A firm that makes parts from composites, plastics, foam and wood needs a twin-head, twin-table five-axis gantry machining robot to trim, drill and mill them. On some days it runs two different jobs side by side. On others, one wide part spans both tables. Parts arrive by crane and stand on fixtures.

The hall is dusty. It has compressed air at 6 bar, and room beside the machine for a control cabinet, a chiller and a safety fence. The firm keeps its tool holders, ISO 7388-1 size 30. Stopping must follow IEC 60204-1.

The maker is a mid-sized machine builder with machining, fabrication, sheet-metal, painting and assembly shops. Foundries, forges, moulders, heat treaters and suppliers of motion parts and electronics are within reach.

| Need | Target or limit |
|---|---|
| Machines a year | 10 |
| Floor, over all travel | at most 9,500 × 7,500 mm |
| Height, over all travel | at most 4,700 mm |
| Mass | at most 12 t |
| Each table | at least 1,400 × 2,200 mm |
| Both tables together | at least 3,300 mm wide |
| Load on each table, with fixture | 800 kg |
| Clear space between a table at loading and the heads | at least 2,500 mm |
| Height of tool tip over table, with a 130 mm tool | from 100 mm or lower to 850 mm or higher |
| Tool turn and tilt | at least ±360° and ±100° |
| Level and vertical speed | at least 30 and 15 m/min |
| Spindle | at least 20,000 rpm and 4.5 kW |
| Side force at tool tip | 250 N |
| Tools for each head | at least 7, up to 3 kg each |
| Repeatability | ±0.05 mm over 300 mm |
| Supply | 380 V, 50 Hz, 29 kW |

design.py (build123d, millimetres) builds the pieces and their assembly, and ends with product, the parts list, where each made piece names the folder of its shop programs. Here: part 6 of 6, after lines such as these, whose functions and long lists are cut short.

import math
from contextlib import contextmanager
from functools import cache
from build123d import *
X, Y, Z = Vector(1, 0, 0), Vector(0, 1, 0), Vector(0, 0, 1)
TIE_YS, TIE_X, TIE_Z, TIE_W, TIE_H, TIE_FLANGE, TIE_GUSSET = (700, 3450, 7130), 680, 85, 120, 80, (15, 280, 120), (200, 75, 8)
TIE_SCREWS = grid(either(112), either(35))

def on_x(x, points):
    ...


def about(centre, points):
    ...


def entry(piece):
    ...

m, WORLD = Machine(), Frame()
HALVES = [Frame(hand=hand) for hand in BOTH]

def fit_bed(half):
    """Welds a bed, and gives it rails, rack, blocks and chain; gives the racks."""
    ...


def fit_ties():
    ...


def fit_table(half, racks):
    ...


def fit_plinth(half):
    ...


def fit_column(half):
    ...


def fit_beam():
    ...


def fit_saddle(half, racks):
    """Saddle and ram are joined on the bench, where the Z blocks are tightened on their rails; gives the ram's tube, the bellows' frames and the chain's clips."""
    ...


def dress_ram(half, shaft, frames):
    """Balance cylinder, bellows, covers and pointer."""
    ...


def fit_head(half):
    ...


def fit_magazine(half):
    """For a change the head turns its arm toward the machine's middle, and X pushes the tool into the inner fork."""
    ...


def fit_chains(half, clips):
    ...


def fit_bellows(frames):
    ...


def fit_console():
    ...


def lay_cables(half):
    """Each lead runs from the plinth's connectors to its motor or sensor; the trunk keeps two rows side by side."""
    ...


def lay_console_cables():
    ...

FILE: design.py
def build():
    with m.aside("left bed"):
        y_racks = [fit_bed(0)]
    fit_ties()
    with m.aside("right bed", X, 500):
        y_racks.append(fit_bed(1))
    for f in HALVES:
        m.screws(f, 12, 30, on_x(TIE_X - TIE_FLANGE[0], [p for y in TIE_YS for p in about((y, TIE_Z), TIE_SCREWS)]), -X, travel=300)
    for half in (0, 1):
        fit_plinth(half)
        fit_table(half, y_racks[half])
        fit_column(half)
    x_racks, frames = fit_beam(), []
    for half in (0, 1):
        shaft, ends, clips = fit_saddle(half, x_racks)
        frames += ends
        dress_ram(half, shaft, ends)
        fit_head(half)
        fit_chains(half, clips)
        fit_magazine(half)
        lay_cables(half)
    fit_bellows(frames)
    fit_console()
    lay_console_cables()


if __name__ == "__main__":
    build()
    assembly = Compound(children=[
        *m.copies("Bed foot"),  # Bed foot
        *m.copies("Sleeper plate"),  # Sleeper plate
        *m.copies("Plinth sleeper plate"),  # Plinth sleeper plate
        *m.copies("Pocket wall"),  # Pocket wall
        *m.copies("Bed tube"),  # Bed tube
        *m.copies("Plinth bed tube"),  # Plinth bed tube
        *m.copies("Bed cross tube"),  # Bed cross tube
        *m.copies("Inner front side"),  # Inner front side
        *m.copies("Inner rear side"),  # Inner rear side
        *m.copies("Outer front side"),  # Outer front side
        *m.copies("Outer rear side"),  # Outer rear side
        *m.copies("Tie bracket"),  # Tie bracket
        *m.copies("Bed end plate"),  # Bed end plate
        *m.copies("End stop"),  # End stop
        *m.copies("Switch bracket"),  # Switch bracket
        *m.copies("Y rack bar"),  # Y rack bar
        *m.copies("Rail pad"),  # Rail pad
        *m.copies("Short rail pad"),  # Short rail pad
        *m.copies("Y chain tray"),  # Y chain tray
        *m.copies("Tray post"),  # Tray post
        *m.copies("Cover post"),  # Cover post
        *m.copies("Buffer"),  # Buffer
        *m.copies("Proximity switch"),  # Proximity switch
        *m.copies("Switch nut"),  # Switch nut
        *m.copies("Y rail"),  # Y rail
        *m.copies("Cap screw M8x35"),  # Cap screw M8x35
        *m.copies("Rack"),  # Rack
        *m.copies("Cap screw M6x35"),  # Cap screw M6x35
        *m.copies("Dowel 6x32"),  # Dowel 6x32
        *m.copies("Y chain clip"),  # Y chain clip
        *m.copies("Sunk screw M6x12"),  # Sunk screw M6x12
        *m.copies("Left Y chain"),  # Left Y chain
        *m.copies("Y block"),  # Y block
        *m.copies("Carriage shoe"),  # Carriage shoe
        *m.copies("Cap screw M8x30"),  # Cap screw M8x30
        *m.copies("Oil distributor"),  # Oil distributor
        *m.copies("Cap screw M5x20"),  # Cap screw M5x20
        *m.copies("Y chain arm"),  # Y chain arm
        *m.copies("Cap screw M6x20"),  # Cap screw M6x20
        *m.copies("Cover rib"),  # Cover rib
        *m.copies("Cover stringer"),  # Cover stringer
        *m.copies("Cap screw M8x20"),  # Cap screw M8x20
        *m.copies("End cover"),  # End cover
        *m.copies("Cover lug"),  # Cover lug
        *m.copies("Middle cover"),  # Middle cover
        *m.copies("Button screw M5x10"),  # Button screw M5x10
        *m.copies("Tie tube"),  # Tie tube
        *m.copies("Tie flange"),  # Tie flange
        *m.copies("Tie gusset"),  # Tie gusset
        *m.copies("Right Y chain"),  # Right Y chain
        *m.copies("Cap screw M12x30"),  # Cap screw M12x30
        *m.copies("Plinth foot"),  # Plinth foot
        *m.copies("Plinth front wall"),  # Plinth front wall
        *m.copies("Plinth rear wall"),  # Plinth rear wall
        *m.copies("Plinth flange"),  # Plinth flange
        *m.copies("Plinth outer wall"),  # Plinth outer wall
        *m.copies("Plinth rib"),  # Plinth rib
        *m.copies("Plinth deck"),  # Plinth deck
        *m.copies("Foot gusset"),  # Foot gusset
        *m.copies("Flange gusset"),  # Flange gusset
        *m.copies("Front pedestal tube"),  # Front pedestal tube
        *m.copies("Pedestal tube"),  # Pedestal tube
        *m.copies("Pedestal cap"),  # Pedestal cap
        *m.copies("Pedestal gusset"),  # Pedestal gusset
        *m.copies("Setter pad"),  # Setter pad
        *m.copies("Cap screw M10x30"),  # Cap screw M10x30
        *m.copies("Socket plate"),  # Socket plate
        *m.copies("Cap screw M6x16"),  # Cap screw M6x16
        *m.copies("Heavy connector"),  # Heavy connector
        *m.copies("Cap screw M4x12"),  # Cap screw M4x12
        *m.copies("Hose coupler"),  # Hose coupler
        *m.copies("Earth stud"),  # Earth stud
        *m.copies("Column cable bush"),  # Column cable bush
        *m.copies("Oil pump"),  # Oil pump
        *m.copies("Cap screw M6x12"),  # Cap screw M6x12
        *m.copies("Dowel 16x40"),  # Dowel 16x40
        *m.copies("Setter flange"),  # Setter flange
        *m.copies("Setter arm"),  # Setter arm
        *m.copies("Setter arm cap"),  # Setter arm cap
        *m.copies("Setter boss"),  # Setter boss
        *m.copies("Tool setter"),  # Tool setter
        *m.copies("Table side tube"),  # Table side tube
        *m.copies("Table cross tube"),  # Table cross tube
        *m.copies("Table tube cap"),  # Table tube cap
        *m.copies("Table bearer"),  # Table bearer
        *m.copies("Table strip"),  # Table strip
        *m.copies("Cap screw M12x80"),  # Cap screw M12x80
        *m.copies("Table top"),  # Table top
        *m.copies("Y drive plate"),  # Y drive plate
        *m.copies("Drive cable bush"),  # Drive cable bush
        *m.copies("Rack oiler"),  # Rack oiler
        *m.copies("Gearbox"),  # Gearbox
        *m.copies("Gearbox output"),  # Gearbox output
        *m.copies("Gearbox input"),  # Gearbox input
        *m.copies("Y motor"),  # Y motor
        *m.copies("Y motor rotor"),  # Y motor rotor
        *m.copies("Cap screw M8x25"),  # Cap screw M8x25
        *m.copies("Pinion"),  # Pinion
        *m.copies("Set screw M6x8"),  # Set screw M6x8
        *m.copies("Cap screw M10x45"),  # Cap screw M10x45
        *m.copies("Drive box"),  # Drive box
        *m.copies("Drive box lid"),  # Drive box lid
        *m.copies("Box hood"),  # Box hood
        *m.copies("Box hood cap"),  # Box hood cap
        *m.copies("Button screw M5x12"),  # Button screw M5x12
        *m.copies("Column foot"),  # Column foot
        *m.copies("Column tube"),  # Column tube
        *m.copies("Column head"),  # Column head
        *m.copies("Column rib"),  # Column rib
        *m.copies("Wedge side"),  # Wedge side
        *m.copies("Wedge back"),  # Wedge back
        *m.copies("Knee side"),  # Knee side
        *m.copies("Knee soffit"),  # Knee soffit
        *m.copies("Magazine pad"),  # Magazine pad
        *m.copies("Washer M16"),  # Washer M16
        *m.copies("Cap screw M16x40"),  # Cap screw M16x40
        *m.copies("Beam bulkhead"),  # Beam bulkhead
        *m.copies("Inner beam bay"),  # Inner beam bay
        *m.copies("Outer beam bay"),  # Outer beam bay
        *m.copies("Beam end plate"),  # Beam end plate
        *m.copies("Beam foot"),  # Beam foot
        *m.copies("X chain tray"),  # X chain tray
        *m.copies("Limit flag"),  # Limit flag
        *m.copies("Rack bar"),  # Rack bar
        *m.copies("Short rack bar"),  # Short rack bar
        *m.copies("Way roof"),  # Way roof
        *m.copies("Way ledge"),  # Way ledge
        *m.copies("Railing pad"),  # Railing pad
        *m.copies("Hose duct"),  # Hose duct
        *m.copies("Beam cable bush"),  # Beam cable bush
        *m.copies("Hand hole cover"),  # Hand hole cover
        *m.copies("Button screw M4x10"),  # Button screw M4x10
        *m.copies("X rail"),  # X rail
        *m.copies("Cap screw M6x30"),  # Cap screw M6x30
        *m.copies("Short rack"),  # Short rack
        *m.copies("Railing top"),  # Railing top
        *m.copies("Railing post"),  # Railing post
        *m.copies("Railing bar"),  # Railing bar
        *m.copies("Cap screw M8x12"),  # Cap screw M8x12
        *m.copies("Railing peg"),  # Railing peg
        *m.copies("X block"),  # X block
        *m.copies("Left ram tube"),  # Left ram tube
        *m.copies("Ram flange"),  # Ram flange
        *m.copies("Ram top"),  # Ram top
        *m.copies("Tail pad"),  # Tail pad
        *m.copies("Ram chain bracket"),  # Ram chain bracket
        *m.copies("Dowel 10x30"),  # Dowel 10x30
        *m.copies("Ram cable bush"),  # Ram cable bush
        *m.copies("Cap cable bush"),  # Cap cable bush
        *m.copies("Z rail"),  # Z rail
        *m.copies("Ball screw"),  # Ball screw
        *m.copies("Ball nut"),  # Ball nut
        *m.copies("Nut block"),  # Nut block
        *m.copies("Bearing retainer"),  # Bearing retainer
        *m.copies("Thrust bearing inner ring"),  # Thrust bearing inner ring
        *m.copies("Thrust bearing outer ring"),  # Thrust bearing outer ring
        *m.copies("Lock nut"),  # Lock nut
        *m.copies("Screw housing"),  # Screw housing
        *m.copies("Coupling"),  # Coupling
        *m.copies("Screw bumper"),  # Screw bumper
        *m.copies("Tail bearing inner ring"),  # Tail bearing inner ring
        *m.copies("Tail bearing outer ring"),  # Tail bearing outer ring
        *m.copies("Tail block"),  # Tail block
        *m.copies("Cap screw M8x100"),  # Cap screw M8x100
        *m.copies("Z motor"),  # Z motor
        *m.copies("Z motor rotor"),  # Z motor rotor
        *m.copies("Standoff"),  # Standoff
        *m.copies("Junction board"),  # Junction board
        *m.copies("Cap screw M3x6"),  # Cap screw M3x6
        *m.copies("Z block"),  # Z block
        *m.copies("Left saddle plate"),  # Left saddle plate
        *m.copies("Tower outer side"),  # Tower outer side
        *m.copies("Tower inner side"),  # Tower inner side
        *m.copies("X chain ledge"),  # X chain ledge
        *m.copies("Tower chain bracket"),  # Tower chain bracket
        *m.copies("Block riser"),  # Block riser
        *m.copies("Nut pad"),  # Nut pad
        *m.copies("Bellows frame"),  # Bellows frame
        *m.copies("Z bellows frame"),  # Z bellows frame
        *m.copies("Cylinder shelf"),  # Cylinder shelf
        *m.copies("Shelf gusset"),  # Shelf gusset
        *m.copies("Tower hood"),  # Tower hood
        *m.copies("Saddle bumper"),  # Saddle bumper
        *m.copies("Saddle flag"),  # Saddle flag
        *m.copies("Tower cable bush"),  # Tower cable bush
        *m.copies("Z buffer"),  # Z buffer
        *m.copies("X chain clip"),  # X chain clip
        *m.copies("Cap screw M8x120"),  # Cap screw M8x120
        *m.copies("Cap screw M10x100"),  # Cap screw M10x100
        *m.copies("X drive plate"),  # X drive plate
        *m.copies("X motor"),  # X motor
        *m.copies("X motor rotor"),  # X motor rotor
        *m.copies("Washer M8"),  # Washer M8
        *m.copies("Left apron"),  # Left apron
        *m.copies("Left inner apron"),  # Left inner apron
        *m.copies("Rod lug"),  # Rod lug
        *m.copies("Z bellows foot"),  # Z bellows foot
        *m.copies("Button screw M6x12"),  # Button screw M6x12
        *m.copies("Left Z bellows"),  # Left Z bellows
        *m.copies("Balance cylinder"),  # Balance cylinder
        *m.copies("Cylinder rod"),  # Cylinder rod
        *m.copies("Rod nut"),  # Rod nut
        *m.copies("Cylinder switch"),  # Cylinder switch
        *m.copies("Cap screw M10x35"),  # Cap screw M10x35
        *m.copies("Rod joint"),  # Rod joint
        *m.copies("Cap hood"),  # Cap hood
        *m.copies("Cap side"),  # Cap side
        *m.copies("Cap back"),  # Cap back
        *m.copies("Ram panel"),  # Ram panel
        *m.copies("Low ram panel"),  # Low ram panel
        *m.copies("Ram hatch"),  # Ram hatch
        *m.copies("Air fitting"),  # Air fitting
        *m.copies("Laser cable bush"),  # Laser cable bush
        *m.copies("Pointer bracket"),  # Pointer bracket
        *m.copies("Line laser"),  # Line laser
        *m.copies("C plate"),  # C plate
        *m.copies("C reducer"),  # C reducer
        *m.copies("C reducer output"),  # C reducer output
        *m.copies("C reducer input"),  # C reducer input
        *m.copies("Cap screw M6x25"),  # Cap screw M6x25
        *m.copies("C hollow pulley"),  # C hollow pulley
        *m.copies("Cap screw M4x16"),  # Cap screw M4x16
        *m.copies("C belt"),  # C belt
        *m.copies("C motor stand"),  # C motor stand
        *m.copies("C motor"),  # C motor
        *m.copies("C motor rotor"),  # C motor rotor
        *m.copies("C motor pulley"),  # C motor pulley
        *m.copies("Washer M6"),  # Washer M6
        *m.copies("Cap screw M6x40"),  # Cap screw M6x40
        *m.copies("Dowel 6x20"),  # Dowel 6x20
        *m.copies("Head neck"),  # Head neck
        *m.copies("Dowel 8x24"),  # Dowel 8x24
        *m.copies("Cap screw M6x45"),  # Cap screw M6x45
        *m.copies("C sleeve"),  # C sleeve
        *m.copies("Head arm"),  # Head arm
        *m.copies("Lead clip 20"),  # Lead clip 20
        *m.copies("Lead clip 13"),  # Lead clip 13
        *m.copies("B reducer"),  # B reducer
        *m.copies("B reducer output"),  # B reducer output
        *m.copies("B reducer input"),  # B reducer input
        *m.copies("Cap screw M5x25"),  # Cap screw M5x25
        *m.copies("Dowel 5x16"),  # Dowel 5x16
        *m.copies("Spindle disc"),  # Spindle disc
        *m.copies("B sleeve"),  # B sleeve
        *m.copies("Spindle cradle"),  # Spindle cradle
        *m.copies("Cap screw M8x55"),  # Cap screw M8x55
        *m.copies("Cap screw M8x50"),  # Cap screw M8x50
        *m.copies("B motor stand"),  # B motor stand

        *m.copies("B motor"),  # B motor
        *m.copies("B motor rotor"),  # B motor rotor
        *m.copies("Cap screw M5x14"),  # Cap screw M5x14
        *m.copies("B motor pulley"),  # B motor pulley
        *m.copies("Cap screw M6x65"),  # Cap screw M6x65
        *m.copies("B belt"),  # B belt
        *m.copies("B hollow pulley"),  # B hollow pulley
        *m.copies("Neck lid"),  # Neck lid
        *m.copies("Head gasket"),  # Head gasket
        *m.copies("Head cover"),  # Head cover
        *m.copies("Button screw M4x12"),  # Button screw M4x12
        *m.copies("Spindle"),  # Spindle
        *m.copies("Spindle shaft"),  # Spindle shaft
        *m.copies("Spindle clamp"),  # Spindle clamp
        *m.copies("Collet chuck"),  # Collet chuck
        *m.copies("Router cutter"),  # Router cutter
        *m.copies("Left X chain"),  # Left X chain
        *m.copies("Z chain clip"),  # Z chain clip
        *m.copies("Button screw M5x8"),  # Button screw M5x8
        *m.copies("Left Z chain"),  # Left Z chain
        *m.copies("Magazine flange"),  # Magazine flange
        *m.copies("Magazine post"),  # Magazine post
        *m.copies("Magazine arm"),  # Magazine arm
        *m.copies("Magazine brace"),  # Magazine brace
        *m.copies("Magazine outrigger"),  # Magazine outrigger
        *m.copies("Magazine boom"),  # Magazine boom
        *m.copies("Boom cap"),  # Boom cap
        *m.copies("Boom strap"),  # Boom strap
        *m.copies("Magazine cheek"),  # Magazine cheek
        *m.copies("Magazine shelf"),  # Magazine shelf
        *m.copies("Magazine gusset"),  # Magazine gusset
        *m.copies("Cap screw M10x25"),  # Cap screw M10x25
        *m.copies("Magazine motor"),  # Magazine motor
        *m.copies("Magazine motor rotor"),  # Magazine motor rotor
        *m.copies("Guard lid"),  # Guard lid
        *m.copies("Guard band"),  # Guard band
        *m.copies("Carousel hub"),  # Carousel hub
        *m.copies("Carousel disc"),  # Carousel disc
        *m.copies("Tool fork"),  # Tool fork
        *m.copies("Cap screw M5x16"),  # Cap screw M5x16
        *m.copies("Saw arbor"),  # Saw arbor
        *m.copies("Cap screw M10x75"),  # Cap screw M10x75
        *m.copies("Right ram tube"),  # Right ram tube
        *m.copies("Right saddle plate"),  # Right saddle plate
        *m.copies("Right apron"),  # Right apron
        *m.copies("Right inner apron"),  # Right inner apron
        *m.copies("Right Z bellows"),  # Right Z bellows
        *m.copies("Right X chain"),  # Right X chain
        *m.copies("Right Z chain"),  # Right Z chain
        *m.copies("Bellows bracket"),  # Bellows bracket
        *m.copies("Cap screw M8x16"),  # Cap screw M8x16
        *m.copies("Left bellows"),  # Left bellows
        *m.copies("Bellows stiffener"),  # Bellows stiffener
        *m.copies("Bellows slider"),  # Bellows slider
        *m.copies("Cap screw M4x20"),  # Cap screw M4x20
        *m.copies("Middle bellows"),  # Middle bellows
        *m.copies("Right bellows"),  # Right bellows
        *m.copies("Console base"),  # Console base
        *m.copies("Console side"),  # Console side
        *m.copies("Console front"),  # Console front
        *m.copies("Console back"),  # Console back
        *m.copies("Clinch nut"),  # Clinch nut
        *m.copies("Console desk"),  # Console desk
        *m.copies("Desk cheek"),  # Desk cheek
        *m.copies("Console foot"),  # Console foot
        *m.copies("Console cable bush"),  # Console cable bush
        *m.copies("Screen unit"),  # Screen unit
        *m.copies("Key unit"),  # Key unit
        *m.copies("Stop button"),  # Stop button
        *m.copies("Blue button"),  # Blue button
        *m.copies("Green button"),  # Green button
        *m.copies("Selector"),  # Selector
    ])
    # Supply: 3 x 380 V, 50 Hz, 29 kW into the separate cabinet. It holds the main switch and 63 A fuses, the CNC, twelve servo drives with their braking resistors and two spindle inverters,
    # a breaker for each, a fused 24 V 20 A supply, the air valves and the safety relay; the chiller stands beside it.
    # Each half plugs into two connectors and a hose coupler behind its plinth; every servo has one hybrid cable for power, earth, encoder and brake, from its own drive:
    #   Y 380 V 9 A (12 A peak), 4 x 2.5 mm2, through the bed's chain;  X 380 V 6 A (13 A) and Z 380 V 6.5 A (20 A), 4 x 1.5 mm2, through the X and Z chains; each of the three has a 24 V 0.9 A brake.
    #   C 220 V 4.5 A (14 A) and B 220 V 2.8 A (9 A) with its 24 V 0.3 A brake, 4 x 0.75 mm2, down the ram;  magazine 380 V 3 A (9 A), 4 x 0.75 mm2, up the column.
    #   Spindle: inverter, 380 V 12 A, 4 x 2.5 mm2, through both reducer bores to a plug on its rear cap. Its leads and hoses are torsion grade, for 360 degrees a metre:
    #   C twists the 1.5 m that hang free in the ram, and B the 0.5 m between the arm's clips and the spindle's ports.
    #   Earth: 16 mm2 from the socket to the plinth's stud, 6 mm2 on to the ram's stud; each motor's earth core bonds the body that carries it. The console is on 24 V only, and has 2.5 mm2 to its own stud.
    #   24 V 0.5 A to the ram's junction board, whose fuses feed the tool clamp and heat sensors and the line laser. 24 V 1.3 A to the oil pump, from an output that the CNC times by the way run.
    #   The tool setter, the pump's level and pressure switches and the limit switches have leads to the cabinet's inputs: two on the bed for Y, two on the balance cylinder for Z, and one on each
    #   saddle for X, which meets a flag on the beam at its outer end; the right one also meets the left saddle's flag before the heads can touch.
    # Hoses: spindle water, 2 l/min at 2 bar, in and out; air at 6 bar for tool release, purge and blast; balance air at 6 bar from a relieving regulator, which carries nine tenths of ram and head;
    # way oil from the pump through the chains to four distributors, and from these to every block, the ball nut and both racks' felts.
    # The console's connector carries 24 V, the screen's data and the stop button's two channels. These, the buttons on the user's fence, or a limit switch start a category 1 stop to IEC 60204-1:
    # the X and Y drives brake with 18 N m at most, as their gearboxes are rated for 180, a loaded table in 65 mm and a saddle in 40, and the inverters stop the spindles in 5 s; then the safety relay's delayed contacts take torque off, and the X, Y, Z and B brakes close.
    # If the mains fail, the spring brakes alone stop a loaded table in 90 mm. The fence's door stays locked until every axis and both spindles stand.
    # The encoders are absolute, and the controller keeps every axis in its range and the heads apart.
    product = {
        "name": "Twin-head, twin-table five-axis gantry machining robot",
        "yearly": 10,
        "pieces": {piece: entry(piece) for piece in m.places},
        "bodies": m.bodies, "joins": m.joins, "joints": m.joints, "couples": m.couples, "drives": m.drives, "tools": m.tools, "slings": m.slings, "cables": m.cables, "order": m.steps,
        "beside": ["Console base-1"],  # the console stands by itself
        "show": [
            {"move": {"Y1": 4400, "Y2": -1400}, "seconds": 2},
            {"move": {"Z1": -600, "Z2": -640, "X1": -220, "X2": 300, "S1": 1440, "S2": 1440}, "seconds": 1},
            {"move": {"B1": 60, "B2": -60, "Y1": 4000, "Y2": -1000, "S1": 2880, "S2": 2880}, "seconds": 1},
            {"move": {"C1": 270, "C2": -270, "X1": 100, "X2": 330, "S1": 5760, "S2": 5760}, "seconds": 1.5},
            {"move": {"B1": -90, "B2": 90, "Z1": -300, "Z2": -300, "M1": 90, "M2": 90}, "seconds": 1},
            {"move": {"B1": 0, "B2": 0, "C1": 0, "C2": 0, "Z1": 0, "Z2": 0, "X1": 0, "X2": 0, "Y1": 0, "Y2": 0}, "seconds": 2},
        ],
        "spec": {"size": [6800, None, None], "grams": 10000000, "volts": 380, "watts": 29000},
    }
